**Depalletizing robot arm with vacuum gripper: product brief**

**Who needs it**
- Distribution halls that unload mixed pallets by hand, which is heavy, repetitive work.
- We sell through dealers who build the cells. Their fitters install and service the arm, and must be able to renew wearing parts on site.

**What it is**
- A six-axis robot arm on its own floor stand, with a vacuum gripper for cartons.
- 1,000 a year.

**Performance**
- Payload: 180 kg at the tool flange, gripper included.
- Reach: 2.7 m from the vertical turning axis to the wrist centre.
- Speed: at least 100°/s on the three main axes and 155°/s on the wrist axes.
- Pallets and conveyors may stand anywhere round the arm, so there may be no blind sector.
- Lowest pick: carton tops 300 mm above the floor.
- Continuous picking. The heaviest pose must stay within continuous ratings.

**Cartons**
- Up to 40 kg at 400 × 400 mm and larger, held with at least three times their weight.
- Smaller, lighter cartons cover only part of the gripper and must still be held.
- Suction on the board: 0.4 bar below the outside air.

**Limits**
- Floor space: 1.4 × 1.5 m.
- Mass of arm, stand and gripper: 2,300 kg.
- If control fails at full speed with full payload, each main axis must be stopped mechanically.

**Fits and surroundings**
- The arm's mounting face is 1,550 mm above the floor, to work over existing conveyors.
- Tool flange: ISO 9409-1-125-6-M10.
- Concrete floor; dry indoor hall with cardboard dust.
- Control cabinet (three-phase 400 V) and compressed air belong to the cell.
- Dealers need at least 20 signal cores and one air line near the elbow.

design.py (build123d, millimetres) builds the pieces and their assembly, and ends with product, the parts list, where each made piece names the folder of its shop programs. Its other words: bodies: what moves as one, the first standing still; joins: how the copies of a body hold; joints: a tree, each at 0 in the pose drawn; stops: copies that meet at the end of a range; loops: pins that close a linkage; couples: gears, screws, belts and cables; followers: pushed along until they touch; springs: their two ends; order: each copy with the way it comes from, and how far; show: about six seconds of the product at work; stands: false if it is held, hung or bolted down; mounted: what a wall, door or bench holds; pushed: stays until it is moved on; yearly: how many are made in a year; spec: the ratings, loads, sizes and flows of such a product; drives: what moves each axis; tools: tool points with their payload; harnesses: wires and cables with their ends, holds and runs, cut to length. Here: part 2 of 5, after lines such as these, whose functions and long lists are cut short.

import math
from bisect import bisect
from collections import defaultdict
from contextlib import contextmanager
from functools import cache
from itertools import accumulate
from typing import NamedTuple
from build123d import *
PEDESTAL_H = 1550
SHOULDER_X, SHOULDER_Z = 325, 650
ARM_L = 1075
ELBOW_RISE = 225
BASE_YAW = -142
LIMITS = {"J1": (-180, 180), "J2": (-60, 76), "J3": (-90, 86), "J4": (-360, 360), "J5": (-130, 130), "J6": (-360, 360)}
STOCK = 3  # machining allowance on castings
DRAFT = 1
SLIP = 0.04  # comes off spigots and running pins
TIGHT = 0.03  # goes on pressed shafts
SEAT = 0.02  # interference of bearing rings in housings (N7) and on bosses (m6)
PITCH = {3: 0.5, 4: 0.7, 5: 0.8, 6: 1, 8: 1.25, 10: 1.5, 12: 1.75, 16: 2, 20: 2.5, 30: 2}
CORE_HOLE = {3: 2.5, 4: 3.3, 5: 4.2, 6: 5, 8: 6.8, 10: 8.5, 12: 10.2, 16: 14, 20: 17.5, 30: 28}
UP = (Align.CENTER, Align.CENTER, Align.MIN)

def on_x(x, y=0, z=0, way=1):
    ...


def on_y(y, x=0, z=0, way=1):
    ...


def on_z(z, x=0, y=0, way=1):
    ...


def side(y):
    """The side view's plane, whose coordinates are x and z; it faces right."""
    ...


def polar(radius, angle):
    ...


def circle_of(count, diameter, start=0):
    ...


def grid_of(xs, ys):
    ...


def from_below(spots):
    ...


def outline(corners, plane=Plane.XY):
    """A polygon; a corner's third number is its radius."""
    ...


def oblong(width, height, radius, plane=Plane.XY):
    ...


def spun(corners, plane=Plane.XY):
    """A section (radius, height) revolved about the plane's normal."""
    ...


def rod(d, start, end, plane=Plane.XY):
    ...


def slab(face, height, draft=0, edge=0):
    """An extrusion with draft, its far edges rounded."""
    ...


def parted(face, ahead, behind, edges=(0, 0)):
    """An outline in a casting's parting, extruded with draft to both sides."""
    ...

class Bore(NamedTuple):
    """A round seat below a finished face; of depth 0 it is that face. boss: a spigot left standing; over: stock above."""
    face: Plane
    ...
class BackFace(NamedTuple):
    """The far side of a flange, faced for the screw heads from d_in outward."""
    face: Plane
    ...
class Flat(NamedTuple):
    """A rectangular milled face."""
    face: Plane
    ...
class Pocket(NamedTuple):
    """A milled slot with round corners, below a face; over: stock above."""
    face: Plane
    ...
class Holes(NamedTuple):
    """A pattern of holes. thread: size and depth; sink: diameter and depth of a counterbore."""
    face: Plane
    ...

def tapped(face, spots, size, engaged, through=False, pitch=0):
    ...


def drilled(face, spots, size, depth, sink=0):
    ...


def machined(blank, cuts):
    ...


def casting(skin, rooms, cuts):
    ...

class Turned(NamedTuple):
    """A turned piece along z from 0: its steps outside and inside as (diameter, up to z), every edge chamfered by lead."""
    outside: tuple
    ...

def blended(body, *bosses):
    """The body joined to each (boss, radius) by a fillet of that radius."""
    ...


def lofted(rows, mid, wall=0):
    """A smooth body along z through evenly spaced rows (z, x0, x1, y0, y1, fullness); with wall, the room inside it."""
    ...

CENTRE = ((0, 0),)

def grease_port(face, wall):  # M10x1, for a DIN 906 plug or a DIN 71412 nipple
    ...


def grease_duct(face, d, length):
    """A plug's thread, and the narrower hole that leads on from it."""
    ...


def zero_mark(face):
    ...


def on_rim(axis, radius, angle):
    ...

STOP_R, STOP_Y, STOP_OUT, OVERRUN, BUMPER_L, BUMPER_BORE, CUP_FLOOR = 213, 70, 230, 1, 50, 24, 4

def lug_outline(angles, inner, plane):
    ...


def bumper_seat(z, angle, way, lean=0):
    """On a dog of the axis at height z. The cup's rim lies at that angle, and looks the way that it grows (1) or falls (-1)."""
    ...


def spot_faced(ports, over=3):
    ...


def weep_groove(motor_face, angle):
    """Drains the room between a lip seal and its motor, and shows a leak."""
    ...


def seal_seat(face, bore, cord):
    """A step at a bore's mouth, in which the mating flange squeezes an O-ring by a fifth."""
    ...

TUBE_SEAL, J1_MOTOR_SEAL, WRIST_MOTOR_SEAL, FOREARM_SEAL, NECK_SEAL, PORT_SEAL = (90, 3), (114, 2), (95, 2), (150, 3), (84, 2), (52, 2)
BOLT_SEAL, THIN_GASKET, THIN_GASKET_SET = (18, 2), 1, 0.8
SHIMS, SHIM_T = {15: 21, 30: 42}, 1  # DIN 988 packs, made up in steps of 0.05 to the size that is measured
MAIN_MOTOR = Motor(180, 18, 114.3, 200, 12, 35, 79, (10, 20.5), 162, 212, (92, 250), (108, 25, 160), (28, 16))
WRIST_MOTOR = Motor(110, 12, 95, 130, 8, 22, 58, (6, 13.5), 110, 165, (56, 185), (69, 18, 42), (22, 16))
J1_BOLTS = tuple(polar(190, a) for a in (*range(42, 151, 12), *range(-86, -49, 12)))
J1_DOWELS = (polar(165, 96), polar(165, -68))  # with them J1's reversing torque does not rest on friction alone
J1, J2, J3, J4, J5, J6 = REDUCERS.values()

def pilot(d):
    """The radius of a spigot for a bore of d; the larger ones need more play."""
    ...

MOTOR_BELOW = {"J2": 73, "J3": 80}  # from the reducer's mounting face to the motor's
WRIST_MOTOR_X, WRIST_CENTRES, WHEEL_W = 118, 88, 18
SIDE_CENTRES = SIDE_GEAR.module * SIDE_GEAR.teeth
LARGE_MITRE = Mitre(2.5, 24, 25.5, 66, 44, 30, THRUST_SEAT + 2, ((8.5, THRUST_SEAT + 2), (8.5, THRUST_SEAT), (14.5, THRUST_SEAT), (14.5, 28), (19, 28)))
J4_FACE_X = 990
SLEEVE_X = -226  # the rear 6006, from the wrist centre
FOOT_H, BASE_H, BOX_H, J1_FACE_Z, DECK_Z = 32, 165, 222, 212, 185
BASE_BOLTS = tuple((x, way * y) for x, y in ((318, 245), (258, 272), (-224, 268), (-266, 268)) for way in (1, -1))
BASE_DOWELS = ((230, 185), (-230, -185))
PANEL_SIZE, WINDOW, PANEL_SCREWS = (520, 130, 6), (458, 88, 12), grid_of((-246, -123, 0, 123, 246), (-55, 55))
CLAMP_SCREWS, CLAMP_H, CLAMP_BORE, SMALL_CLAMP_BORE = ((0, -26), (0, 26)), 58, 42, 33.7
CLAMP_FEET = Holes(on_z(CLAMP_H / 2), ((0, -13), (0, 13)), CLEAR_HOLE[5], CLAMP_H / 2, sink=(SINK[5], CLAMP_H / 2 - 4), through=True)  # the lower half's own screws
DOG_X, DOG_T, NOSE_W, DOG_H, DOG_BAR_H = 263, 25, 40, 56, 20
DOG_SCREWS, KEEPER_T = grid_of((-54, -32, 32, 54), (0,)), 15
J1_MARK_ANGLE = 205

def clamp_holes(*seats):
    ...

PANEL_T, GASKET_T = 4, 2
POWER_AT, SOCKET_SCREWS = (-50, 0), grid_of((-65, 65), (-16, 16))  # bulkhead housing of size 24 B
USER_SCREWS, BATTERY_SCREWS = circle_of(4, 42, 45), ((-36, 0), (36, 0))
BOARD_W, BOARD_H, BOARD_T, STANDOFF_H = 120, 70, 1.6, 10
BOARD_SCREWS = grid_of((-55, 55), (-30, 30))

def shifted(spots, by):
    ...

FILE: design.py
def make_panel_gasket():
    with BuildPart() as part:
        with BuildSketch():
            RectangleRounded(*PANEL_SIZE)
            RectangleRounded(*WINDOW, mode=Mode.SUBTRACT)
            with Locations(*PANEL_SCREWS):
                Circle(3.5, mode=Mode.SUBTRACT)
        extrude(amount=GASKET_T)
    return part.part


def make_main_connector():
    with BuildPart() as part:
        extrude(oblong(140, 43, 4), 4)
        extrude(oblong(118, 42, 4), 28)
        extrude(oblong(104, 34, 3), -12)
        extrude(oblong(110, 34, 3, on_z(14)), 14, mode=Mode.SUBTRACT)
        with Locations(on_z(14)), GridLocations(8, 7, 12, 4):
            Cylinder(1, 9, align=UP)
        with BuildSketch(on_z(14)):  # the two locking levers, open
            with Locations((-66, 0), (66, 0)):
                RectangleRounded(48, 57, 5)
            Rectangle(164, 48, mode=Mode.SUBTRACT)
            with GridLocations(96, 46, 2, 2):
                Rectangle(8, 8)
        extrude(amount=10)
    return machined(part.part, (drilled(on_z(4), SOCKET_SCREWS, 4, 4),))


def make_user_socket():
    with BuildPart() as part:
        extrude(oblong(38, 38, 4), 3)
        add(rod(28, -14, 20))
        add(rod(23, 10, 20), mode=Mode.SUBTRACT)
    return machined(part.part, (drilled(on_z(3), USER_SCREWS, 3, 3),))


PIPE_3_8 = (16.66, 1.337)  # ISO 7-1


def make_air_union():  # Rc3/8 outside, push-in for 10 mm tube inside
    with BuildPart() as part:
        with BuildSketch():
            RegularPolygon(11, 6, major_radius=False)
        extrude(amount=16)
        add(rod(16, -20, 0))
        add([rod(PIPE_3_8[0], 5, 16), rod(7, -20, 5)], mode=Mode.SUBTRACT)
    return part.part


def make_thin_nut():
    with BuildPart() as part:
        with BuildSketch():
            RegularPolygon(12, 6, major_radius=False)
            Circle(8, mode=Mode.SUBTRACT)
        extrude(amount=8)
    return part.part


def make_standoff():
    with BuildPart() as part:
        with BuildSketch():
            RegularPolygon(2.75, 6, major_radius=False)
        extrude(amount=STANDOFF_H)
        add(rod(3, -PANEL_T, 0))
        add(rod(3, 3, STANDOFF_H), mode=Mode.SUBTRACT)
    return part.part


def make_battery_pack():
    with BuildPart() as part:
        extrude(oblong(82, 20, 4), 3)
        add(slab(oblong(60, 32, 4), 19, edge=3))
    return machined(part.part, (drilled(on_z(3), BATTERY_SCREWS, 3, 3),))


def make_encoder_board():
    with BuildPart() as part:
        with BuildSketch():
            Rectangle(BOARD_W, BOARD_H)
            with Locations(*BOARD_SCREWS):
                Circle(1.6, mode=Mode.SUBTRACT)
        extrude(amount=BOARD_T)
    return part.part


CLAMP_HOLES = drilled(on_z(CLAMP_H), CLAMP_SCREWS, 6, CLAMP_H)


def make_clamp_half(bore):  # to the sizes of DIN 3015-1 group 5, its bore along x; the gap between two halves lets the screws squeeze what they hold
    with BuildPart() as part:
        extrude(oblong(30, 71, 5), CLAMP_H / 2 - 0.4)
        add(spun([(0, -15), (bore / 2 + 3, -15), (bore / 2, -9), (bore / 2, 9), (bore / 2 + 3, 15), (0, 15)], on_x(0, 0, CLAMP_H / 2)), mode=Mode.SUBTRACT)
    return machined(part.part, (CLAMP_HOLES, CLAMP_FEET))


# ---------------------------------------------------------------- pedestal, MIG welded
PEDESTAL_W, PEDESTAL_D, PEDESTAL_X = 1240, 1320, -60
TOP_T, FLOOR_T, WALL_T, OVERHANG = 27, 15, 3, 12  # the top is cut from 30, and faced, drilled and reamed after welding
WALL_H = PEDESTAL_H - TOP_T - FLOOR_T
WALL_W, WALL_D = PEDESTAL_W - 2 * OVERHANG, PEDESTAL_D - 2 * OVERHANG - 2 * WALL_T
COLUMN, COLUMN_WALL, COLUMN_R = 120, 6, 12
COLUMNS = grid_of((-340, 340), (-340, 340))
ANCHORS = grid_of((PEDESTAL_X - 520, PEDESTAL_X + 520), (-540, -180, 180, 540))
HATCH_W, HATCH_H = 560, 800  # the way to the anchors, in the rear wall
HATCH_SCREWS = grid_of((-HATCH_W / 2 - 18, HATCH_W / 2 + 18), (-380, 0, 380))
LEVELLING = tapped(on_z(FLOOR_T, PEDESTAL_X), grid_of((-550, 550), (-480, 480)), 16, FLOOR_T, True)  # for jack screws, while the grout sets
GROUT_HOLES = Holes(on_z(FLOOR_T), grid_of((-230, 230), (0,)), 260, FLOOR_T, through=True)  # it is poured through these, between the columns


def yawed(spots):
    return tuple(tuple(Vector(*spot).rotate(Axis.Z, BASE_YAW))[:2] for spot in spots)


PEDESTAL_TOP_CUTS = (tapped(on_z(TOP_T), yawed(BASE_BOLTS), 20, TOP_T, True), Holes(on_z(TOP_T), yawed(BASE_DOWELS), 20, TOP_T, through=True, reamed=True))
HAND_HOLE = Holes(on_z(TOP_T), yawed([(-70, 0)]), 360, TOP_T, through=True)  # for the harness's loop, and the way to the base's clamp
# A post holds the harness on axis 1, far enough below the turret's clamp for its twist
POST_SECTION, TWIST_DROP = (100, 50), 600
POST_H = PEDESTAL_H - TWIST_DROP - FLOOR_T + 30
POST_CLAMP = tapped(Plane((0, POST_SECTION[1] / 2, POST_H - 30), x_dir=(0, 0, 1), z_dir=(0, 1, 0)), CLAMP_SCREWS, 6, COLUMN_WALL, True)
HATCH_THREADS = tapped(on_z(WALL_T), HATCH_SCREWS, 4, WALL_T, True)


def plate(face, thickness, cuts=()):
    return machined(slab(face, thickness), cuts)


def make_pedestal_top():
    return plate(oblong(PEDESTAL_W, PEDESTAL_D, 6, on_z(0, PEDESTAL_X)), TOP_T, (HAND_HOLE, *PEDESTAL_TOP_CUTS))


def make_pedestal_floor():
    return plate(oblong(PEDESTAL_W, PEDESTAL_D, 6, on_z(0, PEDESTAL_X)), FLOOR_T, (drilled(on_z(FLOOR_T), ANCHORS, 20, FLOOR_T), LEVELLING, GROUT_HOLES))


def make_pedestal_wall(width):
    with BuildPart() as part:
        Box(width, WALL_H, WALL_T, align=UP)
    return part.part


def make_pedestal_rear():
    with BuildPart() as part:
        Box(WALL_W, WALL_H, WALL_T, align=UP)
        extrude(oblong(HATCH_W, HATCH_H, 40), WALL_T, mode=Mode.SUBTRACT)
    return machined(part.part, (HATCH_THREADS,))


COVER_T = 2
HATCH_HOLES = drilled(on_z(COVER_T), HATCH_SCREWS, 4, COVER_T)


def make_pedestal_hatch():
    return plate(oblong(HATCH_W + 70, HATCH_H + 70, 20), COVER_T, (HATCH_HOLES,))


def box_tube(width, depth, length):
    with BuildPart() as part:
        with BuildSketch():
            RectangleRounded(width, depth, COLUMN_R)
            RectangleRounded(width - 2 * COLUMN_WALL, depth - 2 * COLUMN_WALL, COLUMN_R - COLUMN_WALL, mode=Mode.SUBTRACT)
        extrude(amount=length)
    return part.part


def make_pedestal_column():
    return box_tube(COLUMN, COLUMN, WALL_H)


def make_harness_post():
    return machined(box_tube(*POST_SECTION, POST_H), clamp_holes(POST_CLAMP))


# ---------------------------------------------------------------- turret
TURRET_Z, SKIRT_Z, FLOOR_Z, WELL_Z = 282, 308, (372, 392), 337
TOWER_R, TOWER_Y, TOWER_FACE_Y = 232, -100, 44
J2_FACE_Y = 5  # the reducer's flange is wider than the arm's hub, and lies sunk in the tower with its screw heads
J1_MOTOR = on_z(396, *polar(160, -135))
TOWER_FACE, J2_FACE = (on_y(y, SHOULDER_X, SHOULDER_Z) for y in (TOWER_FACE_Y, J2_FACE_Y))
J2_MOTOR = on_y(J2_FACE_Y - MOTOR_BELOW["J2"], SHOULDER_X, SHOULDER_Z, -1)
TRUNNION_X, TRUNNION_Z, BALANCER_Y = -410, 660, 150
EAR_IN, EAR_OUT = 143, 177  # from the balancer's middle to the faces of the ears
EAR_SEAT, EAR_SEAT_D = 142.2, 54  # milled pads inside the ears, 0.2 from the flanges of the trunnion bushes
PIN_D, PIN_SCREWS = 30, circle_of(3, 66, 90)
J2_LUG, J2_LUG_H = (105, 125), 44  # both of the shoulder's cups meet it
DOG_SEAT = tapped(Plane((DOG_X, 0, TURRET_Z), x_dir=(0, 1, 0), z_dir=(0, 0, -1)), DOG_SCREWS, 12, 28, True)
TURRET_CLAMP = tapped(Plane((50, -20, 800), x_dir=(0, 0, 1), z_dir=(0, -1, 0)), CLAMP_SCREWS, 6, 12)  # high on a fin, for a long twisting length
TAIL_SIDE, PIPE_Z = BALANCER_Y - EAR_OUT + 2, 558
PIPE_CLAMPS = [tapped(on_y(TAIL_SIDE, x, PIPE_Z, -1), CLAMP_SCREWS, 6, 12) for x in (-371, -340)]
EJECTOR_SEAT = tapped(on_y(TAIL_SIDE, -270, PIPE_Z, -1), grid_of((-30, 30), (-36, 90)), 6, 12)
WIDE_RIBS, NO_RIBS = (60, 135), (30, 45)


@cache
def turret_skin():
    low, top = FLOOR_Z
    with BuildPart() as part:
        add(spun([(0, TURRET_Z - STOCK), (284, TURRET_Z - STOCK), (284, SKIRT_Z, 6), (252, SKIRT_Z + 2, 6), (252, low - 2, 6), (310, low, 5), (310, top, 6), (0, top)]))
        for angle in range(-165, 181, 15):
            if abs(angle) not in NO_RIBS:
                thick = 46 if abs(angle) in WIDE_RIBS else 14
                add(Rot(0, 0, angle) * slab(outline([(240, SKIRT_Z - 4), (272, SKIRT_Z - 4), (304, low + 4), (240, low + 4)], side(thick / 2)), thick))
        loft([oblong(225, 215, 70, on_z(top - 4, 198, -28)), oblong(300, 135, 30, on_z(452, 250, -28))])
        add(spun([(0, 0), (TOWER_R + 11, 0), (TOWER_R + 13, 51), (0, 51)], TOWER_FACE), mode=Mode.SUBTRACT)
        with BuildSketch(side(0), mode=Mode.PRIVATE) as tower:
            with Locations((SHOULDER_X, SHOULDER_Z)):
                Circle(TOWER_R)
                Polygon((-TOWER_R, 0), (-TOWER_R, low + 4 - SHOULDER_Z), (-20, low + 4 - SHOULDER_Z), polar(TOWER_R, -60), align=None)
        add(parted(tower.sketch.face(), -TOWER_Y, TOWER_FACE_Y, (16, 0)))
        add(slab(lug_outline(J2_LUG, 196, TOWER_FACE.offset(-2)), J2_LUG_H + 2, DRAFT, 2))
        add(parted(oblong(30, 80, 4, on_y(0, SHOULDER_X + TOWER_R - 11, SHOULDER_Z + 22, -1)), 60, 40, (3, 3)))
        for angle in (38, 54):  # two small pads low on the tower's rim
            add(parted(oblong(20, 12, 3, Plane(on_y(0, SHOULDER_X, SHOULDER_Z) * Rot(0, 0, angle) * Pos(TOWER_R - 5, 0))), 12, 12, (2, 2)))
        add(parted(outline([(8, 778, 10), (8, 824, 10), (190, 824), (120, 670)], side(0)), -TURRET_CLAMP.face.origin.Y, 6, (3, 3)))
        extrude(oblong(176, 170, 14, J1_MOTOR.offset(-8)), 8 + STOCK)
        # the tail: a shelf and two cheeks that carry the balancer
        left, right = BALANCER_Y + EAR_OUT - 2, BALANCER_Y - EAR_IN - 2
        extrude(outline([(-335, right - 28, 8), (-335, left - 4, 8), (100, left - 4, 8), (100, right - 28, 8)], on_z(low + 1)), top - low - 2)
        tail = [(-337, low, 6), (-337, 440, 60), (-392, 552, 80), (-456, 625), (-410, 715), (-255, 668, 200)]
        add(slab(-outline([*tail, (58, 578, 60), (108, 510, 60), (108, low, 6)], side(left - 22)), 22, DRAFT, 5))
        add(slab(outline([*tail[:-1], (-215, 655, 60), (-215, low, 6)], side(right)), 30, DRAFT))
        add(slab(outline([(-230, low + 4), (-230, 645), (-56, 600, 40), (-56, low + 4)], side(right - 2)), 14, 2 * DRAFT))
        for way in (1, -1):
            pad = [(0, EAR_SEAT - STOCK), (EAR_SEAT_D / 2, EAR_SEAT - STOCK), (EAR_SEAT_D / 2 + 2, EAR_IN + 1.5)]
            add(spun([*pad, (67, EAR_IN + 1.5, 1.5), (66, EAR_OUT + STOCK, 3), (0, EAR_OUT + STOCK)], on_y(BALANCER_Y, TRUNNION_X, TRUNNION_Z, way)))
    return part.part


def bolt_well(start, arc, width, z):
    with BuildSketch() as well:
        SlotArc(Edge.make_circle(190, start_angle=start, end_angle=start + arc), width)
    return on_z(z) * well.sketch.face()


@cache
def turret_rooms():
    with BuildPart() as niche:
        add(spun([(0, STOCK), (124, STOCK), (128, -18, 6), (188, -18, 6), (194, -36, 6), (212, -36, 8), (214, 45), (0, 45)], J2_MOTOR))
        for angle in range(30, 360, 60):
            rib = outline([(122, -60), (122, -2), (150, -2), (218, 10), (218, -60)], side(6))
            add(J2_MOTOR * Rot(0, 0, angle) * slab(rib, 12), mode=Mode.SUBTRACT)
    with BuildPart() as foot:
        extrude(outline([(109, 404, 10), (300, 404), (300, 560), (109, 560)], side(24)), 170)
        add(rod(2 * TOWER_R - 10, -200, 0, TOWER_FACE), mode=Mode.SUBTRACT)
    wells = []
    with BuildPart() as gears:
        add(spun([(70, 270), (202, 270), (202, 308, 4), (232, 308, 8), (232, 366, 8), (70, 366, 8)]))
        for start, arc in ((40, 112), (-87, 39)):
            add(slab(bolt_well(start, arc, 92, 260), 120), mode=Mode.SUBTRACT)
            wells.append(slab(-bolt_well(start, arc, 64, WELL_Z + 60), 60, edge=8))
    return [niche.part, foot.part, gears.part, *wells]


def ear_cuts(way):
    outer, inner = on_y(BALANCER_Y + way * EAR_OUT, TRUNNION_X, TRUNNION_Z, way), EAR_OUT - EAR_SEAT
    return Bore(outer, 140), Bore(outer, PIN_D, inner + 4, fit=True, through=True), tapped(outer, PIN_SCREWS, 6, 13)


TURRET_GREASE = (*(grease_port(on_z(FLOOR_Z[1] - 1, *spot), 25) for spot in ((-120, 45), (30, -105))), grease_port(on_y(J2_FACE_Y - MOTOR_BELOW["J2"], SHOULDER_X + 105, SHOULDER_Z, -1), 33))
# Each M16 is tightened to 125 kN on a hardened washer, at 270 MPa. O-rings in the joint's face keep the grease out of their holes
J1_SEAT = on_z(J1_FACE_Z + J1.out_z, way=-1)
TURRET_HOLES = drilled(on_z(WELL_Z), J1_BOLTS[::-1], 16, WELL_Z - J1_SEAT.origin.Z)._replace(sink=(32, 2))
BOLT_SEAL_SEATS = [seal_seat(on_z(J1_SEAT.origin.Z, *spot, -1), *BOLT_SEAL) for spot in J1_BOLTS]
TURRET_CUTS = (
    Bore(on_z(TURRET_Z, way=-1), 580),
    Bore(on_z(TURRET_Z, way=-1), J1.output, 10, fit=True),
    Bore(J1_SEAT, 156, 42),
    Bore(on_z(334, way=-1), 110, 12, fit=True),
    Bore(on_z(346, way=-1), 96, 51, through=True),
    Flat(J1_MOTOR, 180, 172),
    Bore(J1_MOTOR, MAIN_MOTOR.pilot, 8, fit=True), seal_seat(J1_MOTOR, *J1_MOTOR_SEAL),
    Bore(J1_MOTOR.offset(-8), 74, 24, through=True),
    tapped(J1_MOTOR, MAIN_MOTOR.holes.spots, 12, 17),
    TURRET_HOLES, *BOLT_SEAL_SEATS, Holes(J1_SEAT, from_below(J1_DOWELS), 12, 16, reamed=True),
    Bore(TOWER_FACE, J2.flange + 3, TOWER_FACE_Y - J2_FACE_Y, over=J2_LUG_H + 1),
    Bore(J2_FACE, J2.spigot, J2.spigot_h + 3, fit=True),
    tapped(J2_FACE, J2.case_holes.spots, 12, 20),
    Bore(J2_MOTOR, 240),
    Bore(J2_MOTOR, MAIN_MOTOR.pilot, 8, fit=True),
    Bore(J2_MOTOR.offset(-8), 68, 12, fit=True),
    Bore(J2_MOTOR.offset(-20), 56, 17, through=True),
    tapped(J2_MOTOR, MAIN_MOTOR.holes.spots, 12, 17), weep_groove(J2_MOTOR, -90),
    *ear_cuts(1), *ear_cuts(-1),
    tapped(on_y(TAIL_SIDE, -277, 462, -1), grid_of((-45, 45), (-25, 25)), 12, 30, True),  # user pad, 90 x 50
    *clamp_holes(TURRET_CLAMP, *PIPE_CLAMPS), EJECTOR_SEAT, DOG_SEAT, *spot_faced(TURRET_GREASE[:2]), TURRET_GREASE[2],
    zero_mark(on_rim(on_z(TURRET_Z + 8), 284, J1_MARK_ANGLE)), zero_mark(on_rim(TOWER_FACE.offset(-9), TOWER_R, -90)),
)
EAR_SEATS = [Pocket(on_z(TRUNNION_Z + 32, TRUNNION_X, BALANCER_Y + way * (EAR_SEAT - 12)), 86, 24, 11, 64) for way in (1, -1)]


def make_turret():
    return casting(turret_skin(), turret_rooms(), (*TURRET_CUTS, *EAR_SEATS))


# ---------------------------------------------------------------- spring balancer, along z from its trunnions
CRANK = (-214, 15)  # the pin on the lower arm; the balancer tilts so that its rod meets the pin
CAN_R, CAN_BORE, CAN_END, LID_T, CAN_SIDE = 133, 122, 400, 22, 139
LID_SCREWS = circle_of(4, 310, 45)
ROD_END_L, ROD_L, PISTON_T, LID_BOSS, GUIDE_D, GUIDE_L = 70, 495, 22, 42, 70, 150
ROD_D = 49.92  # as ground; its chrome makes it 50 f7, which has 0.07 of play in the bushes
# Four nested springs, tempered, shot-peened and pre-set, of 51 N/mm in all: 5.7 kN with the arm upright and 16.2 at full stroke, at 510 MPa, 36% of their strength.
# A reach from upright to 60 degrees swings their stress by 240 MPa. Their ground ends stand in grooves of the piston and the lid
SPRING_SEAT = 5
SPRINGS = {name: {"wire": wire, "outer": outer, "active_coils": coils, "free_length": free} for name, wire, outer, coils, free in (
    ("Outer spring", 20, 238, 7.75, 570), ("Middle spring", 17, 192, 9.75, 555), ("Inner spring", 13.5, 152, 12.5, 555), ("Core spring", 10.5, 119, 16.5, 550))}


def spring_seats(face):
    return tuple(Bore(face, s["outer"] + 0.5, SPRING_SEAT, boss=s["outer"] - 2 * s["wire"] - 2, over=1) for s in SPRINGS.values())


@cache
def can_skin():
    with BuildPart() as part:
        extrude(oblong(284, 280, 62, on_z(CAN_END + STOCK, way=-1)), 40)
        add(parted(outline([(-141, CAN_END - 32), (141, CAN_END - 32), (141, CAN_END + 20), (-141, CAN_END + 20)], side(0)), 150, 150), mode=Mode.INTERSECT)
        add(spun([(0, -100), (CAN_R, -100, 42), (CAN_R, 270, 60), (CAN_R + 4, CAN_END - 25), (0, CAN_END - 25)]))
        add(parted(side(0) * Face(Wire.make_circle(44)), CAN_SIDE + STOCK, CAN_SIDE + STOCK))
    return part.part


def can_rooms():
    return [spun([(0, -90), (CAN_BORE, -90, 32), (CAN_BORE, CAN_END + 40), (0, CAN_END + 40)])]


CAN_VENTS = drilled(on_z(-100, way=-1), circle_of(4, 150, 45), 6, 10)
# The lid is closed in a press. A jack screw through the floor pushes the rod out while it is pinned to the arm
CAN_JACK = tapped(on_z(-100, way=-1), CENTRE, 12, 10, True)
CAN_CUTS = (
    Bore(on_z(CAN_END), 356), Bore(on_z(CAN_END), 250, 8, fit=True), tapped(on_z(CAN_END), LID_SCREWS, 16, 30, True),
    *(cut for way in (1, -1) for cut in (Bore(on_y(way * CAN_SIDE, way=way), 90), Bore(on_y(way * CAN_SIDE, way=way), 36, 20, fit=True, through=True))),
)


def make_balancer_can():
    return casting(can_skin(), can_rooms(), (*CAN_CUTS, CAN_VENTS, CAN_JACK))


@cache
def lid_skin():
    with BuildPart() as part:
        add(slab(oblong(280, 280, 62, on_z(-6 - STOCK)), LID_T + 7 + STOCK, 2 * DRAFT, 5))
        add(spun([(0, LID_T), (48, LID_T), (45, LID_BOSS + STOCK, 2), (0, LID_BOSS + STOCK)]))
    return part.part


LID_HOLES = drilled(on_z(LID_T + 1), LID_SCREWS, 16, LID_T + 1, 11)
GUIDE_FLANGE, GUIDE_PROUD = 5, 3
GUIDE_SEAT = GUIDE_L - GUIDE_PROUD - LID_BOSS - 6  # along the guide, to its flange's face inside the lid
GUIDE_HOLES = drilled(on_z(GUIDE_SEAT - GUIDE_FLANGE, way=-1), circle_of(4, 82), 5, GUIDE_FLANGE)
GUIDE_THREADS = tapped(on_z(-6, way=-1), GUIDE_HOLES.spots, 5, 11)
LID_CUTS = (Bore(on_z(LID_BOSS), 100), Bore(on_z(LID_BOSS), GUIDE_D, LID_BOSS + 6.5 + STOCK, fit=True, through=True), LID_HOLES,
            Bore(on_z(-6, way=-1), 356), Bore(on_z(-6, way=-1), 380, 6, fit=True, boss=2 * pilot(250)), *spring_seats(on_z(-6, way=-1)), GUIDE_THREADS)


def make_balancer_lid():
    return casting(lid_skin(), [], LID_CUTS)


def make_flanged_bush(bore, outside, length, flange, thickness):
    r = bore / 2 + 0.02
    return spun([(r, -length), (outside / 2 - 0.5, -length), (outside / 2, 1 - length), (outside / 2, 0), (flange / 2, 0), (flange / 2, thickness), (r, thickness)])


BALANCER_ROD = Turned(((ROD_D, ROD_L),), lead=1, cuts=(tapped(on_z(0, way=-1), CENTRE, 20, 33), tapped(on_z(ROD_L), CENTRE, 30, 40)))
PISTON_VENTS = drilled(on_z(PISTON_T + 8), circle_of(4, 73), 8, PISTON_T + 8)
PISTON = Turned(((210, 6), (238, PISTON_T), (92, PISTON_T + 8)), ((22, PISTON_T), (50 + SLIP, PISTON_T + 8)), 1, (PISTON_VENTS, *spring_seats(on_z(PISTON_T))))
# Two bushes 103 apart guide the rod, behind a wiper. These, the trunnion bushes and the rod end need no grease
# The guide slips into the lid and is screwed to its inside, so that nothing closes the bushes' seats.
ROD_BUSH_L, WIPER_W = 40, 7
ROD_GUIDE = Turned(((GUIDE_D - 2, GUIDE_SEAT - GUIDE_FLANGE), (93, GUIDE_SEAT), (GUIDE_D - SLIP, GUIDE_L)),
                   ((60, ROD_BUSH_L), (54, GUIDE_L - ROD_BUSH_L - WIPER_W), (60, GUIDE_L)), cuts=(GUIDE_HOLES,))
PIN_HOLES = drilled(on_z(0, way=-1), PIN_SCREWS, 6, 10, 6.5)
TRUNNION_PIN = Turned(((92, 10), (PIN_D - SLIP, 63)), lead=1, cuts=(PIN_HOLES,))
# The rod end stands between the crank pin's shoulder and a bored seat in the arm; a shim pack on each side sets it in line with the rod
ROD_END_W, ROD_END_SHIM, CRANK_BORE, CRANK_SEAT = 22, 4, 44, 122
CRANK_PIN = Turned(((92, 10), (CRANK_BORE - SLIP, 10 + CRANK_SEAT - ROD_END_W - 2 * ROD_END_SHIM), (PIN_D - SLIP, 152)), lead=1, cuts=(PIN_HOLES,))


def make_rod_end():  # SA 30 ET-2RS, M30x2; its eye at the origin
    with BuildPart() as part:
        add(spun([(PIN_D / 2, -11), (21, -11), (21, -9), (36.5, -9, 3), (36.5, 9, 3), (21, 9), (21, 11), (PIN_D / 2, 11)], on_y(0)))
        with Locations((0, 0, -43)):
            Box(30, 16, 28)
        add(rod(30, -110, -56))
        with BuildSketch(on_z(-ROD_END_L)):
            RegularPolygon(20.5, 6, major_radius=False)
        extrude(amount=12)
    return part.part


def coil(spring):
    with BuildPart() as part:
        Cylinder(spring["outer"] / 2, SPRING_FITTED, align=UP)
        Cylinder(spring["outer"] / 2 - spring["wire"], SPRING_FITTED, align=UP, mode=Mode.SUBTRACT)
    return part.part


def make_outer_spring():
    return coil(SPRINGS["Outer spring"])


def make_middle_spring():
    return coil(SPRINGS["Middle spring"])


def make_inner_spring():
    return coil(SPRINGS["Inner spring"])


def make_core_spring():
    return coil(SPRINGS["Core spring"])


# ---------------------------------------------------------------- lower arm, from the shoulder axis
ARM_PARTING, ARM_WALL = 160, 10

ARM_ROWS = [  # z, rear, front, right, left, fullness
    (40, -160, 168, 62, 244, 4.5), (140, -152, 184, 53, 251, 4.5), (240, -140, 190, 51, 264, 4.5), (340, -135, 186, 50, 274, 4.5),
    (440, -138, 175, 52, 279, 4.5), (540, -138, 161, 58, 280, 4.5), (640, -135, 148, 65, 280, 4.5), (740, -137, 147, 74, 281, 4.5),
    (840, -145, 155, 88, 283, 4.5), (940, -155, 160, 103, 282, 4.5), (1040, -158, 158, 110, 266, 4.5),
]
HUB_Y, HUB_FLOOR, HEAD_Y, HEAD_FLOOR = (50, 255), 165, (100, 278), 215
HEAD_WELL = HEAD_FLOOR - 10  # under the elbow cover
J3_FACE_Y = 95
J2_OUT_Y, J3_OUT_Y = J2_FACE_Y + J2.out_z, J3_FACE_Y + J3.out_z
# Past each reducer's case the arm's bore steps down to the carrier; there the hub is thick, and carries the dogs
HUB_STEP, HEAD_STEP = J2_FACE_Y + J2.case_end + 3, J3_FACE_Y + J3.case_end + 5
LOBE, J3_MARK_ANGLE = (-72, 85), 225
HOSE_EAR = (85, 1262)
CORE_HOLES = (on_y(46, 10, 380, -1), on_y(66, 20, 760, -1))
J3_LUGS = ((-30, -20.5), (197, 219))
J2_BUMPERS = (bumper_seat(0, J2_LUG[0] - LIMITS["J2"][1] - OVERRUN, 1), bumper_seat(0, J2_LUG[1] - LIMITS["J2"][0] + OVERRUN, -1))
DOG_RUN = ((0, 0), (50, 22), (85, 70))  # back and inward from its seat, each shoulder dog runs out along the hub
J3_BUMPERS = (bumper_seat(ARM_L, J3_LUGS[0][1] + LIMITS["J3"][1] + OVERRUN, -1, DRAFT), bumper_seat(ARM_L, J3_LUGS[1][0] + LIMITS["J3"][0] - OVERRUN, 1, DRAFT))
ARM_CLAMPS = [tapped(Plane((-45, 40, z), x_dir=(0, 0, 1), z_dir=(0, -1, 0)), CLAMP_SCREWS, 6, 12) for z in (545, 645)]
HOSE_POST_ARM = tapped(on_y(284, -94, 590), CENTRE, 10, 15)
HOSE_POST_EAR = tapped(on_y(205, *HOSE_EAR), CENTRE, 10, 15)
HEAD_COVER_HOLES = drilled(on_z(COVER_T), circle_of(3, 240, 64), 6, COVER_T)
CORE_COVER_HOLES = drilled(on_z(COVER_T), circle_of(4, 128, 45), 6, COVER_T)


def barrel(x, z, y0, r0, r, y1, r1, edge):
    """A boss across the arm, widest at the parting."""
    return spun([(0, y0), (r0, y0, edge), (r, ARM_PARTING), (r1, y1, edge), (0, y1)], on_y(0, x, z))


def arm_flat(wall=0):
    """A flat on the arm's back, which clears the balancer until the rear bumper has folded up"""
    corners = [(-200, 150), (-88, 258, 60), (-88, 335, 200), (-104, 430, 300), (-128, 780, 200), (-200, 1000)]
    face = outline([(x + wall, z - wall / 2, *radius) for x, z, *radius in corners], side(ARM_PARTING))
    return slab(face, 140, -2 * DRAFT) + slab(-face, 140, -2 * DRAFT)


@cache
def arm_skin():
    head = barrel(0, ARM_L, HEAD_Y[0], 174, 177, HEAD_Y[1], 162, 9)
    hub = barrel(0, 0, HUB_Y[0], 186, 190, HUB_Y[1], 174, 8)
    lobe = barrel(*LOBE, 56, 108, 114, HUB_Y[1] + 2, 108, 8)
    ear = barrel(*HOSE_EAR, 135, 38, 42, HOSE_POST_EAR.face.origin.Y + STOCK, 32, 3)
    with BuildPart() as part:
        add(blended(lofted(ARM_ROWS, ARM_PARTING), (head, 30), (hub, 40), (lobe, 20)))
        add(ear)
        add(barrel(*CRANK, 113, 48, 52, HUB_Y[1] + STOCK + 2, 49, 3))
        add(spun([(0, 54), (30, 54, 4), (30, 135, 4), (0, 135)], on_rim(on_y(BALANCER_Y, *CRANK), 0, 79)), mode=Mode.SUBTRACT)  # for the rod, as the front bumper folds up
        add(barrel(-80, 1238, 130, 20, 24, 200, 20, 6))
        add(parted(outline([(170, 160), (194, 166, 4), (196, 226, 4), (170, 232)], side(ARM_PARTING)), 10, 16, (3, 3)))
        add([spun([(0, -30), (78, -30), (74, STOCK), (0, STOCK)], face) for face in CORE_HOLES])
        dog = outline([(165, 54), (STOP_OUT, 54, 3), (STOP_OUT, 90, 10), (180, 155), (165, 155)])
        for seat in J2_BUMPERS:
            foot = seat.face.from_local_coords((-STOP_R, 0, 0)) - Vector(0, STOP_Y, 0)
            face = Plane(foot, seat.face.x_dir, seat.face.x_dir.cross(Vector(0, 1, 0))) * dog
            loft([Pos(-back * seat.face.z_dir - inward * seat.face.x_dir) * face for back, inward in DOG_RUN], ruled=True)
        loft([Face(Wire.make_polygon([seat.face.from_local_coords((x, way * rise, 0)) for seat, way in zip(J3_BUMPERS, (1, -1)) for x in (-20 - rise / 30, 17 + rise / 30)[::way]]))
              for rise in (-16, 36)])
        for clamp in ARM_CLAMPS:
            extrude(oblong(48, 88, 12, clamp.face.offset(-40)), 40 + STOCK, taper=3)
        add(spun([(0, -70), (25, -70), (19, STOCK), (0, STOCK)], HOSE_POST_ARM.face))
        add(arm_flat(), mode=Mode.SUBTRACT)
    return part.part


@cache
def arm_pockets():
    with BuildPart() as hub:
        add(spun([(0, HUB_FLOOR + 2), (154, HUB_FLOOR + 2, 10), (160, 300), (0, 300)], on_y(0)))
        add(spun([(0, HUB_FLOOR + 2), (86, HUB_FLOOR + 2, 10), (93, 300), (0, 300)], on_y(0, *LOBE)))
        add(spun([(0, 160), (42, 160), (39, 190, 3), (26, 190, 3), (24, 172), (0, 172)], on_y(0)), mode=Mode.SUBTRACT)
        for angle in (64, 184, 304):
            rib = oblong(130, 15, 2, Plane(on_y(160) * Rot(0, 0, angle) * Pos(98, 0)))
            extrude(rib, 24, taper=3, mode=Mode.SUBTRACT)
    mouth, brow = ((HEAD_FLOOR + STOCK, 0, 136), (300, 16, 158)), ((260, 8, 144), (294, 40, 163))  # the pocket's lower edge is bevelled
    with BuildPart() as head:
        for rings in (mouth, brow):
            loft([on_y(y, 0, ARM_L - drop) * Face(Wire.make_circle(r)) for y, drop, r in rings])
        add(spun([(0, HEAD_WELL), (66, HEAD_WELL, 6), (70, HEAD_FLOOR + 10), (0, HEAD_FLOOR + 10)], on_y(0, 0, ARM_L)))
    return [hub.part, head.part]


@cache
def arm_hollow():
    with BuildPart() as part:
        add(lofted(ARM_ROWS, ARM_PARTING, ARM_WALL))
        add(arm_flat(ARM_WALL + 1), mode=Mode.SUBTRACT)
        add([rod(372, 0, 320, on_y(0)), rod(216, 0, 320, on_y(0, *LOBE)), rod(364, 0, 320, on_y(0, 0, ARM_L - 8))], mode=Mode.SUBTRACT)
        add([*(rod(160, -32, 10, face) for face in CORE_HOLES), rod(50, -44, 10, HOSE_POST_ARM.face), rod(120, 0, 116, on_y(0, 44, ARM_L - STOP_R))], mode=Mode.SUBTRACT)
        add([spun([(0, -60), (54, -60), (50, 60), (0, 60)], face) for face in CORE_HOLES])
    return part.part


def eye_slot():
    """The cored slot in which the balancer's rod end swings."""
    return spun([(0, -12.5), (28, -12.5), (31, -15), (104, -15), (104, 17), (0, 17)], on_y(BALANCER_Y, CRANK[0] - 62, CRANK[1] + 8))


ARM_J2_HOLES = drilled(on_y(HUB_FLOOR + 2), J2.out_holes.spots, 16, 29, 2)
ARM_J3_HOLES = drilled(on_y(HEAD_FLOOR, 0, ARM_L), J3.out_holes.spots, 12, HEAD_FLOOR - J3_OUT_Y, 13)
CRANK_FACE = on_y(HUB_Y[1] + 2, *CRANK)
ARM_GREASE = (grease_port(on_y(172), 34), grease_port(on_y(HEAD_WELL, 0, ARM_L), HEAD_WELL - J3_OUT_Y))
ARM_CUTS = (
    Bore(side(HUB_Y[0]), J2.spigot + 4, HUB_STEP - HUB_Y[0]), Bore(side(HUB_STEP), J2.output, J2_OUT_Y - HUB_STEP, fit=True),
    Bore(on_y(HEAD_Y[0], 0, ARM_L, -1), J3.flange + 4, HEAD_STEP - HEAD_Y[0]), Bore(on_y(HEAD_STEP, 0, ARM_L, -1), J3.output, J3_OUT_Y - HEAD_STEP, fit=True),
    *(cut for face in CORE_HOLES for cut in (Bore(face, 156), tapped(face, CORE_COVER_HOLES.spots, 6, 10))),
    *J2_BUMPERS, *J3_BUMPERS, zero_mark(on_y(51, 0, TOWER_R + 12, -1)), zero_mark(on_rim(on_y(HEAD_Y[0] + 14, 0, ARM_L), 175, J3_MARK_ANGLE)),
    *(Bore(clamp.face, 98) for clamp in ARM_CLAMPS), *clamp_holes(*ARM_CLAMPS),
    ARM_J2_HOLES,
    Bore(ARM_J3_HOLES.face, 268), ARM_J3_HOLES, tapped(ARM_J3_HOLES.face, HEAD_COVER_HOLES.spots, 6, 10),
    Bore(CRANK_FACE, 104), Bore(CRANK_FACE, CRANK_BORE, CRANK_SEAT, fit=True), Bore(CRANK_FACE.offset(-CRANK_SEAT), PIN_D, 23, fit=True, through=True, lead_in=False),
    tapped(CRANK_FACE, PIN_SCREWS, 6, 13),
    Bore(HOSE_POST_EAR.face, 68, over=12), HOSE_POST_EAR,
    Bore(HOSE_POST_ARM.face, 52), HOSE_POST_ARM,
)


def make_lower_arm():
    return casting(arm_skin(), [arm_hollow(), *arm_pockets(), eye_slot()], (*ARM_CUTS, *ARM_GREASE))


def make_round_cover(d, holes):
    return plate(Face(Wire.make_circle(d / 2)), COVER_T, (holes,))


# ---------------------------------------------------------------- elbow casing, from the point of the forearm's axis above the elbow
CASING_FRONT, GEAR_ROOM = 240, (141, 210)
J3_FACE = on_y(J3_FACE_Y, 0, -ELBOW_RISE)
J3_MOTOR = on_y(J3_FACE_Y - MOTOR_BELOW["J3"], 0, -ELBOW_RISE, -1)
WRIST_MOTOR_AT = {j: polar(WRIST_CENTRES, angle) for j, angle in (("J4", 45), ("J5", 135), ("J6", 225))}
CASING_CLAMP = tapped(Plane((-158, -45, -ELBOW_RISE), x_dir=(0, 0, 1), z_dir=(0, -1, 0)), CLAMP_SCREWS, 6, 12)
BRACKET_SEAT = tapped(on_y(-128, 185, -70, -1), ((0, -22), (0, 22)), 6, 9)
FOREARM_HOLES = drilled(on_z(18), circle_of(12, 204, 15), 10, 18)  # 30 kN a screw against 16 at peak; 140 MPa under its washer
# Cut with a bottoming tap, so that the drill's point stays well short of the grease in the cored gear room
FOREARM_THREADS = Holes(on_x(CASING_FRONT), FOREARM_HOLES.spots, CORE_HOLE[10], 25, (10, 21.5), pitch=PITCH[10])


CASING_BACK, CASING_SIDE, WEB_SIDE = WRIST_MOTOR_X - STOCK, J3_FACE_Y - 2, -60
GEAR_BOX = [(124, 122, 34), (0, 125), (-124, 122, 34), (-124, -122, 34), (0, -125), (124, -122, 118)]


def lug_front(angle, way=1, root=8):
    """A face that stands out from the J3 disc at that angle, with a round root."""
    return [(x, -ELBOW_RISE - z, radius) for r, turn, radius in ((STOP_OUT + 4, 0, 9), (185, 0, root), (182, way * 12, 9)) for x, z in [polar(r, angle + turn)]]


def upper_lug():
    """The lug of J3's upper stop. The disc is solid under it"""
    face, back = (lug_front(angle, way, 11) for angle, way in zip(J3_LUGS[1], (-1, 1)))
    return slab(-outline([(0, -ELBOW_RISE), *face[::-1], *back], side(30)), 55, DRAFT, 2)


def casing_neck():
    """Carries the forearm's moment from the gear box into the J3 disc: 51 MPa of tension at most, at J3's rated torque. Before it stands the lug of J3's lower stop"""
    lug = slab(-outline([(150, -125), (206, -112, 9), *lug_front(J3_LUGS[0][1]), (150, -190)], side(30)), 55, DRAFT, 2)
    with BuildPart() as part:
        extrude(-outline([(0, -56, 12), (140, -22, 12), (200, -56, 12), *lug_front(J3_LUGS[0][0]), (0, -212, 12)], side(20)), CASING_SIDE - 20, taper=DRAFT)
        fillet(part.faces().filter_by(Plane.XZ).edges(), 7)
    neck = part.part
    wall = slab(oblong(300, 400, 10, on_x(CASING_BACK, 50, -120)), 150)
    with BuildPart() as blend:
        add(blended(wall, (neck, 24)))
        extrude(outline(GEAR_BOX, on_x(CASING_BACK + 1)), -25, mode=Mode.INTERSECT)
    haunch = [(-88, -112), (-88, -121.5), (WEB_SIDE, -122, 24), (WEB_SIDE, -148), (40, -148), (CASING_SIDE, -103), (CASING_SIDE, -83, 50), (112, -54), (100, -54)]
    return [neck, lug, blend.part, slab(outline(haunch, on_x(CASING_BACK)), 76)]


@cache
def casing_skin():
    with BuildPart() as part:
        add(slab(outline(GEAR_BOX, on_x(CASING_BACK)), 112, DRAFT, 14))
        rim = CASING_SIDE - J3_FACE_Y
        add(spun([(0, -80 - STOCK), (115, -80 - STOCK), (117, -76), (186, -76, 14), (184, rim, 5), (164, rim, 2), (163, STOCK), (0, STOCK)], J3_FACE))
        add(spun([(0, 200), (119, 200), (117, CASING_FRONT + STOCK), (0, CASING_FRONT + STOCK)], on_x(0)))
        web = [(CASING_BACK, -60), (238, -60), (238, -160, 200), (264, -295, 50), (222, -394, 50), (145, -422, 60), (20, -400), (60, -146, 20), (CASING_BACK, -146, 25)]
        add(parted(outline(web, side(0)), -WEB_SIDE, 50, (4, 12)))
        add(casing_neck())
        add(upper_lug())
        extrude(oblong(48, 80, 12, CASING_CLAMP.face.offset(-80)), 80 + STOCK, taper=DRAFT)
        extrude(oblong(40, 70, 10, BRACKET_SEAT.face.offset(-16)), 16 + STOCK, taper=2 * DRAFT)
        for y in (-62, 62):  # user pads
            add(slab(oblong(34, 60, 14, on_z(115, 160, y)), 32 + STOCK, 3))
    return part.part


@cache
def casing_rooms():
    gears = slab(outline([(110, 110, 26), (-110, 110, 26), (-110, -110, 26), (110, -110, 104)], on_x(GEAR_ROOM[0])), GEAR_ROOM[1] - GEAR_ROOM[0], edge=3)
    pocket = slab(outline([(126, -152, 8), (200, -138, 14), (240, -294, 30), (208, -380, 30), (142, -404, 40), (52, -388, 10), (150, -270, 90)], side(34)), 100, -DRAFT)
    with BuildPart() as channel:
        add(spun([(156, -38, 7), (174, -38, 7), (171, -80), (152, -80)], J3_FACE))
        add(rod(104, -130, 0, CASING_CLAMP.face), mode=Mode.SUBTRACT)
        add(J3_FACE * Pos(*polar(160, sum(J3_LUGS[1]) / 2)) * rod(80, -90, 0), mode=Mode.SUBTRACT)
        add(slab(oblong(240, 190, 10, side(100) * Pos(130, -110)), 100), mode=Mode.SUBTRACT)
        for corners in (((22, -65, 7), (102, -50, 16), (102, -110, 10), (62, -80, 60)), ((124, -132, 10), (172, -130, 11), (150, -186, 10))):  # cored out of the neck
            add(slab(-outline(corners, side(2)), 54, DRAFT, 6))
    return [gears, spun([(0, STOCK), (119, STOCK), (121, 80), (0, 80)], J3_MOTOR) & Solid.make_box(200, 200, 400, Plane((0, -100, -420))), pocket, channel.part]


def wrist_motor_seat(y, z):
    face = on_x(WRIST_MOTOR_X, y, z, -1)
    return (Bore(face, WRIST_MOTOR.pilot, 7, fit=True), seal_seat(face, *WRIST_MOTOR_SEAL), Bore(face.offset(-7), 88, 21, through=True),
            tapped(face, WRIST_MOTOR.holes.spots, 8, 13))


CASING_GREASE = (grease_port(on_y(J3_FACE_Y - MOTOR_BELOW["J3"], 0, -ELBOW_RISE - 105, -1), 33), grease_port(on_z(122, 175), 12),
                 grease_port(on_rim(on_x(152), 159.3, 224.5), 15))
CASING_CUTS = (
    Bore(J3_FACE, J3.flange + 6), Bore(J3_FACE, J3.spigot, J3.spigot_h + 2, fit=True), tapped(J3_FACE, J3.case_holes.spots, 12, 22),
    Bore(J3_MOTOR, 235),
    Bore(J3_MOTOR, MAIN_MOTOR.pilot, 8, fit=True),
    Bore(J3_MOTOR.offset(-8), 68, 12, fit=True),
    Bore(J3_MOTOR.offset(-20), 56, 17, through=True),
    tapped(J3_MOTOR, MAIN_MOTOR.holes.spots, 12, 17), weep_groove(J3_MOTOR, -72),
    Bore(CASING_CLAMP.face, 98), *clamp_holes(CASING_CLAMP), Bore(BRACKET_SEAT.face, 84), BRACKET_SEAT,
    Bore(on_x(CASING_FRONT), 240),
    Bore(on_x(CASING_FRONT), 150, 32, fit=True, through=True), seal_seat(on_x(CASING_FRONT), *FOREARM_SEAL),
    Bore(on_x(GEAR_ROOM[0]), 32 + SLIP / 2, 12.5, fit=True), Bore(on_x(GEAR_ROOM[0] - 12.5), 14, 6),  # the 6002 floats; behind it lies the J6 shaft's end screw
    FOREARM_THREADS,
    *(Pocket(on_x(CASING_BACK, *spot, -1), WRIST_MOTOR.square + 4, WRIST_MOTOR.square + 4, 11, STOCK) for spot in WRIST_MOTOR_AT.values()),
    *(cut for spot in WRIST_MOTOR_AT.values() for cut in wrist_motor_seat(*spot)),
    Flat(on_z(147, 160), 50, 200), tapped(on_z(147, 160), ((0, -60), (0, 60)), 8, 12),
    *CASING_GREASE[::2], *spot_faced(CASING_GREASE[1:2]), zero_mark(on_rim(J3_FACE.offset(-9), 184.5, J3_MARK_ANGLE)),
)


def make_elbow_casing():
    return casting(casing_skin(), casing_rooms(), CASING_CUTS)


BRACKET_T, BRACKET_W, BRACKET_FOOT, BRACKET_H = 3, 84, 36, 62  # carries the user socket and the air outlet
BRACKET_FACE = Plane((-BRACKET_FOOT + 12 + BRACKET_T, 0, 38), x_dir=(0, 1, 0), z_dir=(1, 0, 0))
BRACKET_USER, BRACKET_AIR = (-18, 0), (22, 0)
BRACKET_HOLES = drilled(on_z(BRACKET_T), BRACKET_SEAT.spots, 6, BRACKET_T)
BRACKET_THREADS = tapped(BRACKET_FACE, shifted(USER_SCREWS, BRACKET_USER), 3, BRACKET_T, True)


def make_socket_bracket():
    t, heel = BRACKET_T, 12 - BRACKET_FOOT
    with BuildPart() as part:
        extrude(outline([(12, 0), (12, t), (heel + t, t, t), (heel + t, BRACKET_H), (heel, BRACKET_H), (heel, 0, 2 * t)], side(BRACKET_W / 2)), BRACKET_W)
    return machined(part.part, (BRACKET_HOLES, BRACKET_THREADS, Holes(BRACKET_FACE, (BRACKET_USER,), 29, t, through=True), Holes(BRACKET_FACE, (BRACKET_AIR,), 17, t, through=True)))


# ---------------------------------------------------------------- forearm, along z from its rear flange; its y is the arm's up
TUBE_L, TUBE_R = J4_FACE_X - CASING_FRONT, 64
FOREARM_PADS = (178, 527)
HOSE_POST_FOREARM = tapped(on_y(74, 34, 342), CENTRE, 10, 15)


@cache
def forearm_skin():
    with BuildPart() as part:
        add(spun([(0, -15), (78, -15), (78, -STOCK), (115, -STOCK), (115, 18 + STOCK), (86, 18 + STOCK, 5), (76, 66, 20), (76, 84, 4), (82, 88, 5), (82, 108, 5), (70, 122, 20),
                  (TUBE_R, 300, 500), (TUBE_R, 612, 8), (73, 622, 5), (73, 638, 5), (68, 648, 10), (76, 686, 30), (102, 712, 8), (102, TUBE_L + STOCK), (0, TUBE_L + STOCK)]))
        for z in FOREARM_PADS:
            add(slab(oblong(80, 32, 15, on_y(40, 0, z)), 38 + STOCK, 4))
        add(spun([(0, -50), (22, -50), (17, STOCK), (0, STOCK)], HOSE_POST_FOREARM.face))
    return part.part


def forearm_rooms():
    with BuildPart() as part:
        add(spun([(0, 24), (62, 24, 10), (58, 122), (TUBE_R - 11, 300), (TUBE_R - 11, 640), (58, TUBE_L - 64, 6), (0, TUBE_L - 64)]))
        add(rod(34, -34, 0, HOSE_POST_FOREARM.face), mode=Mode.SUBTRACT)
    return [part.part]


FOREARM_GREASE = (grease_port(on_y(93, 0, TUBE_L - 40.5), 19),)
FOREARM_SPIGOT, FOREARM_FLANGE = Bore(on_z(-12, way=-1), 280, 12, fit=True, boss=2 * pilot(150)), BackFace(on_z(0, way=-1), 18, 230, 182)
FOREARM_REAR_SEATS = (Bore(on_z(-12, way=-1), 75 - SEAT, 16, fit=True), Bore(on_z(4, way=-1), 62, 10, fit=True), Bore(on_z(14, way=-1), 52, 12, through=True))
FOREARM_FRONT_SEATS = (Bore(on_z(TUBE_L), J4.spigot, 46, fit=True), Bore(on_z(TUBE_L - 46), 62, 10, fit=True), Bore(on_z(TUBE_L - 56), 52, 10, through=True))
FOREARM_TURNING = (Bore(on_z(-12, way=-1), 164), FOREARM_SPIGOT, FOREARM_FLANGE, *FOREARM_REAR_SEATS, Bore(on_z(TUBE_L), 210), *FOREARM_FRONT_SEATS)
BEARING_KEEPERS = tapped(on_z(-12, way=-1), circle_of(2, 90), 6, 10)  # two washers keep the 6009 in, which locates the J4 shaft
FOREARM_CUTS = (
    drilled(on_z(0, way=-1), FOREARM_HOLES.spots, 10, 18), tapped(on_z(TUBE_L), J4.case_holes.spots, 8, 16), BEARING_KEEPERS,
    *(cut for z in FOREARM_PADS for cut in (Bore(on_y(78, 0, z), 84), tapped(on_y(78, 0, z), ((-24, 0), (24, 0)), 8, 12))),
    Bore(HOSE_POST_FOREARM.face, 52), HOSE_POST_FOREARM, *spot_faced(FOREARM_GREASE, 10), zero_mark(on_rim(on_z(TUBE_L - 7), 102, 180)),
)


def make_forearm():
    return casting(forearm_skin(), forearm_rooms(), (*FOREARM_TURNING, *FOREARM_CUTS))


# ---------------------------------------------------------------- wrist body, from the wrist centre
ADAPTER_X, NECK_X, NECK_BORE, J5_FACE_Y = -262, -222, 66, -75
NECK_SCREWS = tuple(polar(83, a) for a in (0, 28, -28, 56, -56, 84, -84, 110, -110, 180))
ADAPTER_HOLES = drilled(on_z(40), J4.out_holes.spots, 8, 34, 9)
ADAPTER_GREASE = grease_duct(on_rim(on_z(15), 95, 228), 7, 79)
ADAPTER = Turned(((190, 40),), ((J4.output, 6), (36, 25), (42, 32), (46, 36), (84, 40)), 0.8,
                 (ADAPTER_HOLES, tapped(on_z(40), NECK_SCREWS, 10, 40, True), zero_mark(on_rim(on_z(7), 95, 180)), *ADAPTER_GREASE))
SLEEVE_L = -SLEEVE_X - LARGE_MITRE.back - SHIM_T
SLEEVE = Turned(((84 - SLIP, 10), (NECK_BORE - SLIP, SLEEVE_L)), ((55 - SEAT, 13), (49, SLEEVE_L - 13), (55 - SEAT, SLEEVE_L)))
NECK_ROWS = [  # along the axis, right, left, bottom, top, fullness; the waist clears the bend's 130 degrees
    (-208, -62, 62, -62, 62, 2), (-178, -61, 58, -54, 54, 2.4), (-148, -60, 53, -43, 43, 3.2), (-118, -60, 51, -40, 40, 4),
    (-88, -60, 50, -40, 40, 4), (-58, -60, 49, -40, 40, 4), (-28, -60, 48, -40, 40, 4), (2, -60, 47, -40, 40, 4),
]
NECK_HOLES = drilled(on_x(NECK_X + 18), NECK_SCREWS, 10, 18)
# The left pivot carries the 6910. On its shoulder runs the lip seal that shuts the side gears' room
PIVOT_SEAL_Y, PIVOT_BEARING_Y, PIVOT_END, PIVOT_LAND = 49, 58, 71, 56


@cache
def wrist_body_skin():
    with BuildPart() as part:
        add(on_x(0) * lofted(NECK_ROWS, 0))
        flange = NECK_X + 18 + STOCK
        add(spun([(0, NECK_X - STOCK), (95, NECK_X - STOCK), (95, flange - 1), (65, flange + 2, 3), (64, flange + 12, 3), (0, flange + 14)], on_x(0)))
        add(spun([(0, J5_FACE_Y - STOCK), (112, J5_FACE_Y - STOCK), (111, -44, 7), (54, -39, 6), (53, 47.5, 6), (32, 51), (31, PIVOT_END + STOCK), (0, PIVOT_END + STOCK)], on_y(0)))
    return part.part


WRIST_BODY_MARK = zero_mark(on_rim(side(J5_FACE_Y + 7), 112, 90))
WRIST_BODY_GREASE = (grease_port(on_z(-53.6, way=-1), 19),)  # into the mitre gears' room, behind the J5 reducer
WRIST_BODY_CUTS = (
    Bore(on_x(NECK_X, way=-1), 196), Bore(on_x(NECK_X, way=-1), 84.5, 6), Bore(on_x(NECK_X + 6, way=-1), NECK_BORE, 196, fit=True, through=True, over=10),
    seal_seat(on_x(NECK_X, way=-1), *NECK_SEAL), BackFace(on_x(NECK_X, way=-1), 18, 190, 146), drilled(on_x(NECK_X, way=-1), NECK_SCREWS, 10, 18),
    Bore(side(J5_FACE_Y), 230), Bore(side(J5_FACE_Y), J5.spigot, 24, fit=True), Bore(side(J5_FACE_Y + 24), 70, 79),
    Bore(side(28), 32 - SEAT, 37, fit=True), tapped(side(J5_FACE_Y), J5.case_holes.spots, 8, 14),
    Bore(on_y(PIVOT_END), 70), Bore(on_y(PIVOT_END), 95, PIVOT_END - PIVOT_BEARING_Y, fit=True, boss=50 + SEAT),
    Bore(on_y(PIVOT_BEARING_Y), 100, PIVOT_BEARING_Y - PIVOT_SEAL_Y + 1, fit=True, boss=PIVOT_LAND), Bore(on_y(PIVOT_END), 26, 7, through=True),
)


def make_wrist_body():
    return casting(wrist_body_skin(), [], (*WRIST_BODY_CUTS, WRIST_BODY_MARK, *WRIST_BODY_GREASE))


BEARING_SPACER = Turned(((31.8, 14),), ((26, 14),), 0.3)
STOP_RING = Turned(((32 - SEAT + 2 * TIGHT, 6),), ((26, 6),), 0.3)  # takes the front mitre gear's thrust

# ---------------------------------------------------------------- wrist housing, cheek, cover and flange, from the wrist centre
J6_FACE_X, CHEEK_Y, COVER_Y, PAD_Y = 158, 54, 92, -100
COVER_X, COVER_L, COVER_W, COVER_R, COVER_H = 47, 224, 130, 42, 14
COVER_ROOM = (164, 76, 30)
COVER_SCREWS = (*grid_of((-90, 90), (-46, 46)), (0, -53), (0, 53))
COVER_FACE = on_y(COVER_Y, COVER_X)
# Two dowels, shut in between blind holes, line the cheek up with the 6910's seat, and take J5's peak without friction: 25 kN each, 225 MPa in shear
PAD_X, PAD_L = 139, 134
CHEEK_SCREWS, CHEEK_DOWELS = grid_of((PAD_X,), (-33, -11, 11, 33)), grid_of((PAD_X,), (-53, 53))
# One port leads into the mitre gears' room behind the J6 reducer, and one to each side gear.
WRIST_HOUSING_GREASE = (grease_port(on_z(-37, SIDE_CENTRES, way=-1), 11), *(grease_port(on_z(-COVER_W / 2, x, 81, -1), 12) for x in (0, SIDE_CENTRES)))


def nose_outline(half, end, corner, y):
    """Round the front pair of mitre gears."""
    return outline([(SIDE_CENTRES - half, -half, half - 0.2), (end, -half, corner), (end, half, corner), (SIDE_CENTRES - half, half, half - 0.2)], side(y))


@cache
def wrist_housing_skin():
    front, rear = J6_FACE_X + STOCK, COVER_X - COVER_L / 2
    with BuildPart() as part:
        add(slab(oblong(COVER_L, COVER_W, COVER_R, on_y(COVER_Y + STOCK, COVER_X, way=-1)), COVER_Y + STOCK - CHEEK_Y + 1, DRAFT, 6))
        add(parted(outline([(rear + 1, CHEEK_Y), (170, CHEEK_Y), (170, 110), (rear + 1, 110)]), 80, 80), mode=Mode.INTERSECT)
        add(slab(nose_outline(32, 135, 6, 60), 96, edge=6) & parted(outline([(50, -35), (170, -35), (170, 70), (50, 70)]), 40, 40))
        add(parted(outline([(119, PAD_Y - STOCK - 0.5, 2), (front, PAD_Y - STOCK - 0.5), (front, -44), (119, -44)]), PAD_L / 2, PAD_L / 2))
        add(spun([(0, 111), (68, 117, 6), (93, 138, 10), (93, front), (0, front)], on_x(0)))
        add(spun([(0, -9), (11, -9), (10, 0, 1.5), (0, 0)], WRIST_HOUSING_GREASE[0].face))
        add(spun([(0, PIVOT_SEAL_Y - STOCK), (42, PIVOT_SEAL_Y - STOCK), (44, CHEEK_Y + 2), (0, CHEEK_Y + 2)], on_y(0)))
    return part.part


@cache
def wrist_housing_rooms():
    with BuildSketch(on_y(71)) as gears:
        with Locations((0, 0), (SIDE_CENTRES, 0)):
            Circle(SIDE_CENTRES / 2 + 4.5)
    return [Solid.extrude(gears.sketch.face(), (0, 35, 0)), slab(nose_outline(26.5, 150, 4, 28), 55, edge=2)]


WRIST_HOUSING_MARK = zero_mark(on_rim(on_x(J6_FACE_X - 7), 93, 90))
WRIST_HOUSING_CUTS = (
    Flat(COVER_FACE, 236, 140), Bore(on_y(71, SIDE_CENTRES), 32 - SEAT, 38, fit=True), Bore(on_y(33, SIDE_CENTRES), 28, 6, through=True),
    tapped(COVER_FACE, COVER_SCREWS, 5, 8),
    Bore(side(PIVOT_SEAL_Y), 90), Bore(side(PIVOT_SEAL_Y), 72 + SLIP / 2, 23, fit=True, through=True),  # the 6910 floats; the reducer alone locates the hand
    Flat(on_y(PAD_Y, PAD_X, way=-1), 50, PAD_L + 6), tapped(side(PAD_Y), CHEEK_SCREWS, 10, 18), Holes(side(PAD_Y), CHEEK_DOWELS, 12, 17, reamed=True),
    Bore(on_x(J6_FACE_X), 250), Bore(on_x(J6_FACE_X), J6.spigot, 26, fit=True), tapped(on_x(J6_FACE_X), J6.case_holes.spots, 6, 12),
)


def make_wrist_housing():
    return casting(wrist_housing_skin(), wrist_housing_rooms(), (*WRIST_HOUSING_CUTS, WRIST_HOUSING_MARK, *WRIST_HOUSING_GREASE))


CHEEK_OUT, CHEEK_PARTING = 128, -PAD_Y - STOCK


@cache
def cheek_skin():
    """The right cheek, drawn with its z along the wrist's -y."""
    with BuildPart() as part:
        add(spun([(0, 78 - STOCK), (112, 78 - STOCK), (113, CHEEK_PARTING), (111, 108, 10), (82, CHEEK_OUT, 10), (0, CHEEK_OUT)]))
        add(slab(outline([(40, -72, 8), (158, -PAD_L / 2, 12), (158, PAD_L / 2, 12), (40, 72, 8)], on_z(CHEEK_PARTING)), CHEEK_OUT - CHEEK_PARTING - 1, 2 * DRAFT, 4))
    return part.part


CHEEK_HOLES = drilled(on_z(CHEEK_OUT), J5.out_holes.spots, 8, 18, 9)
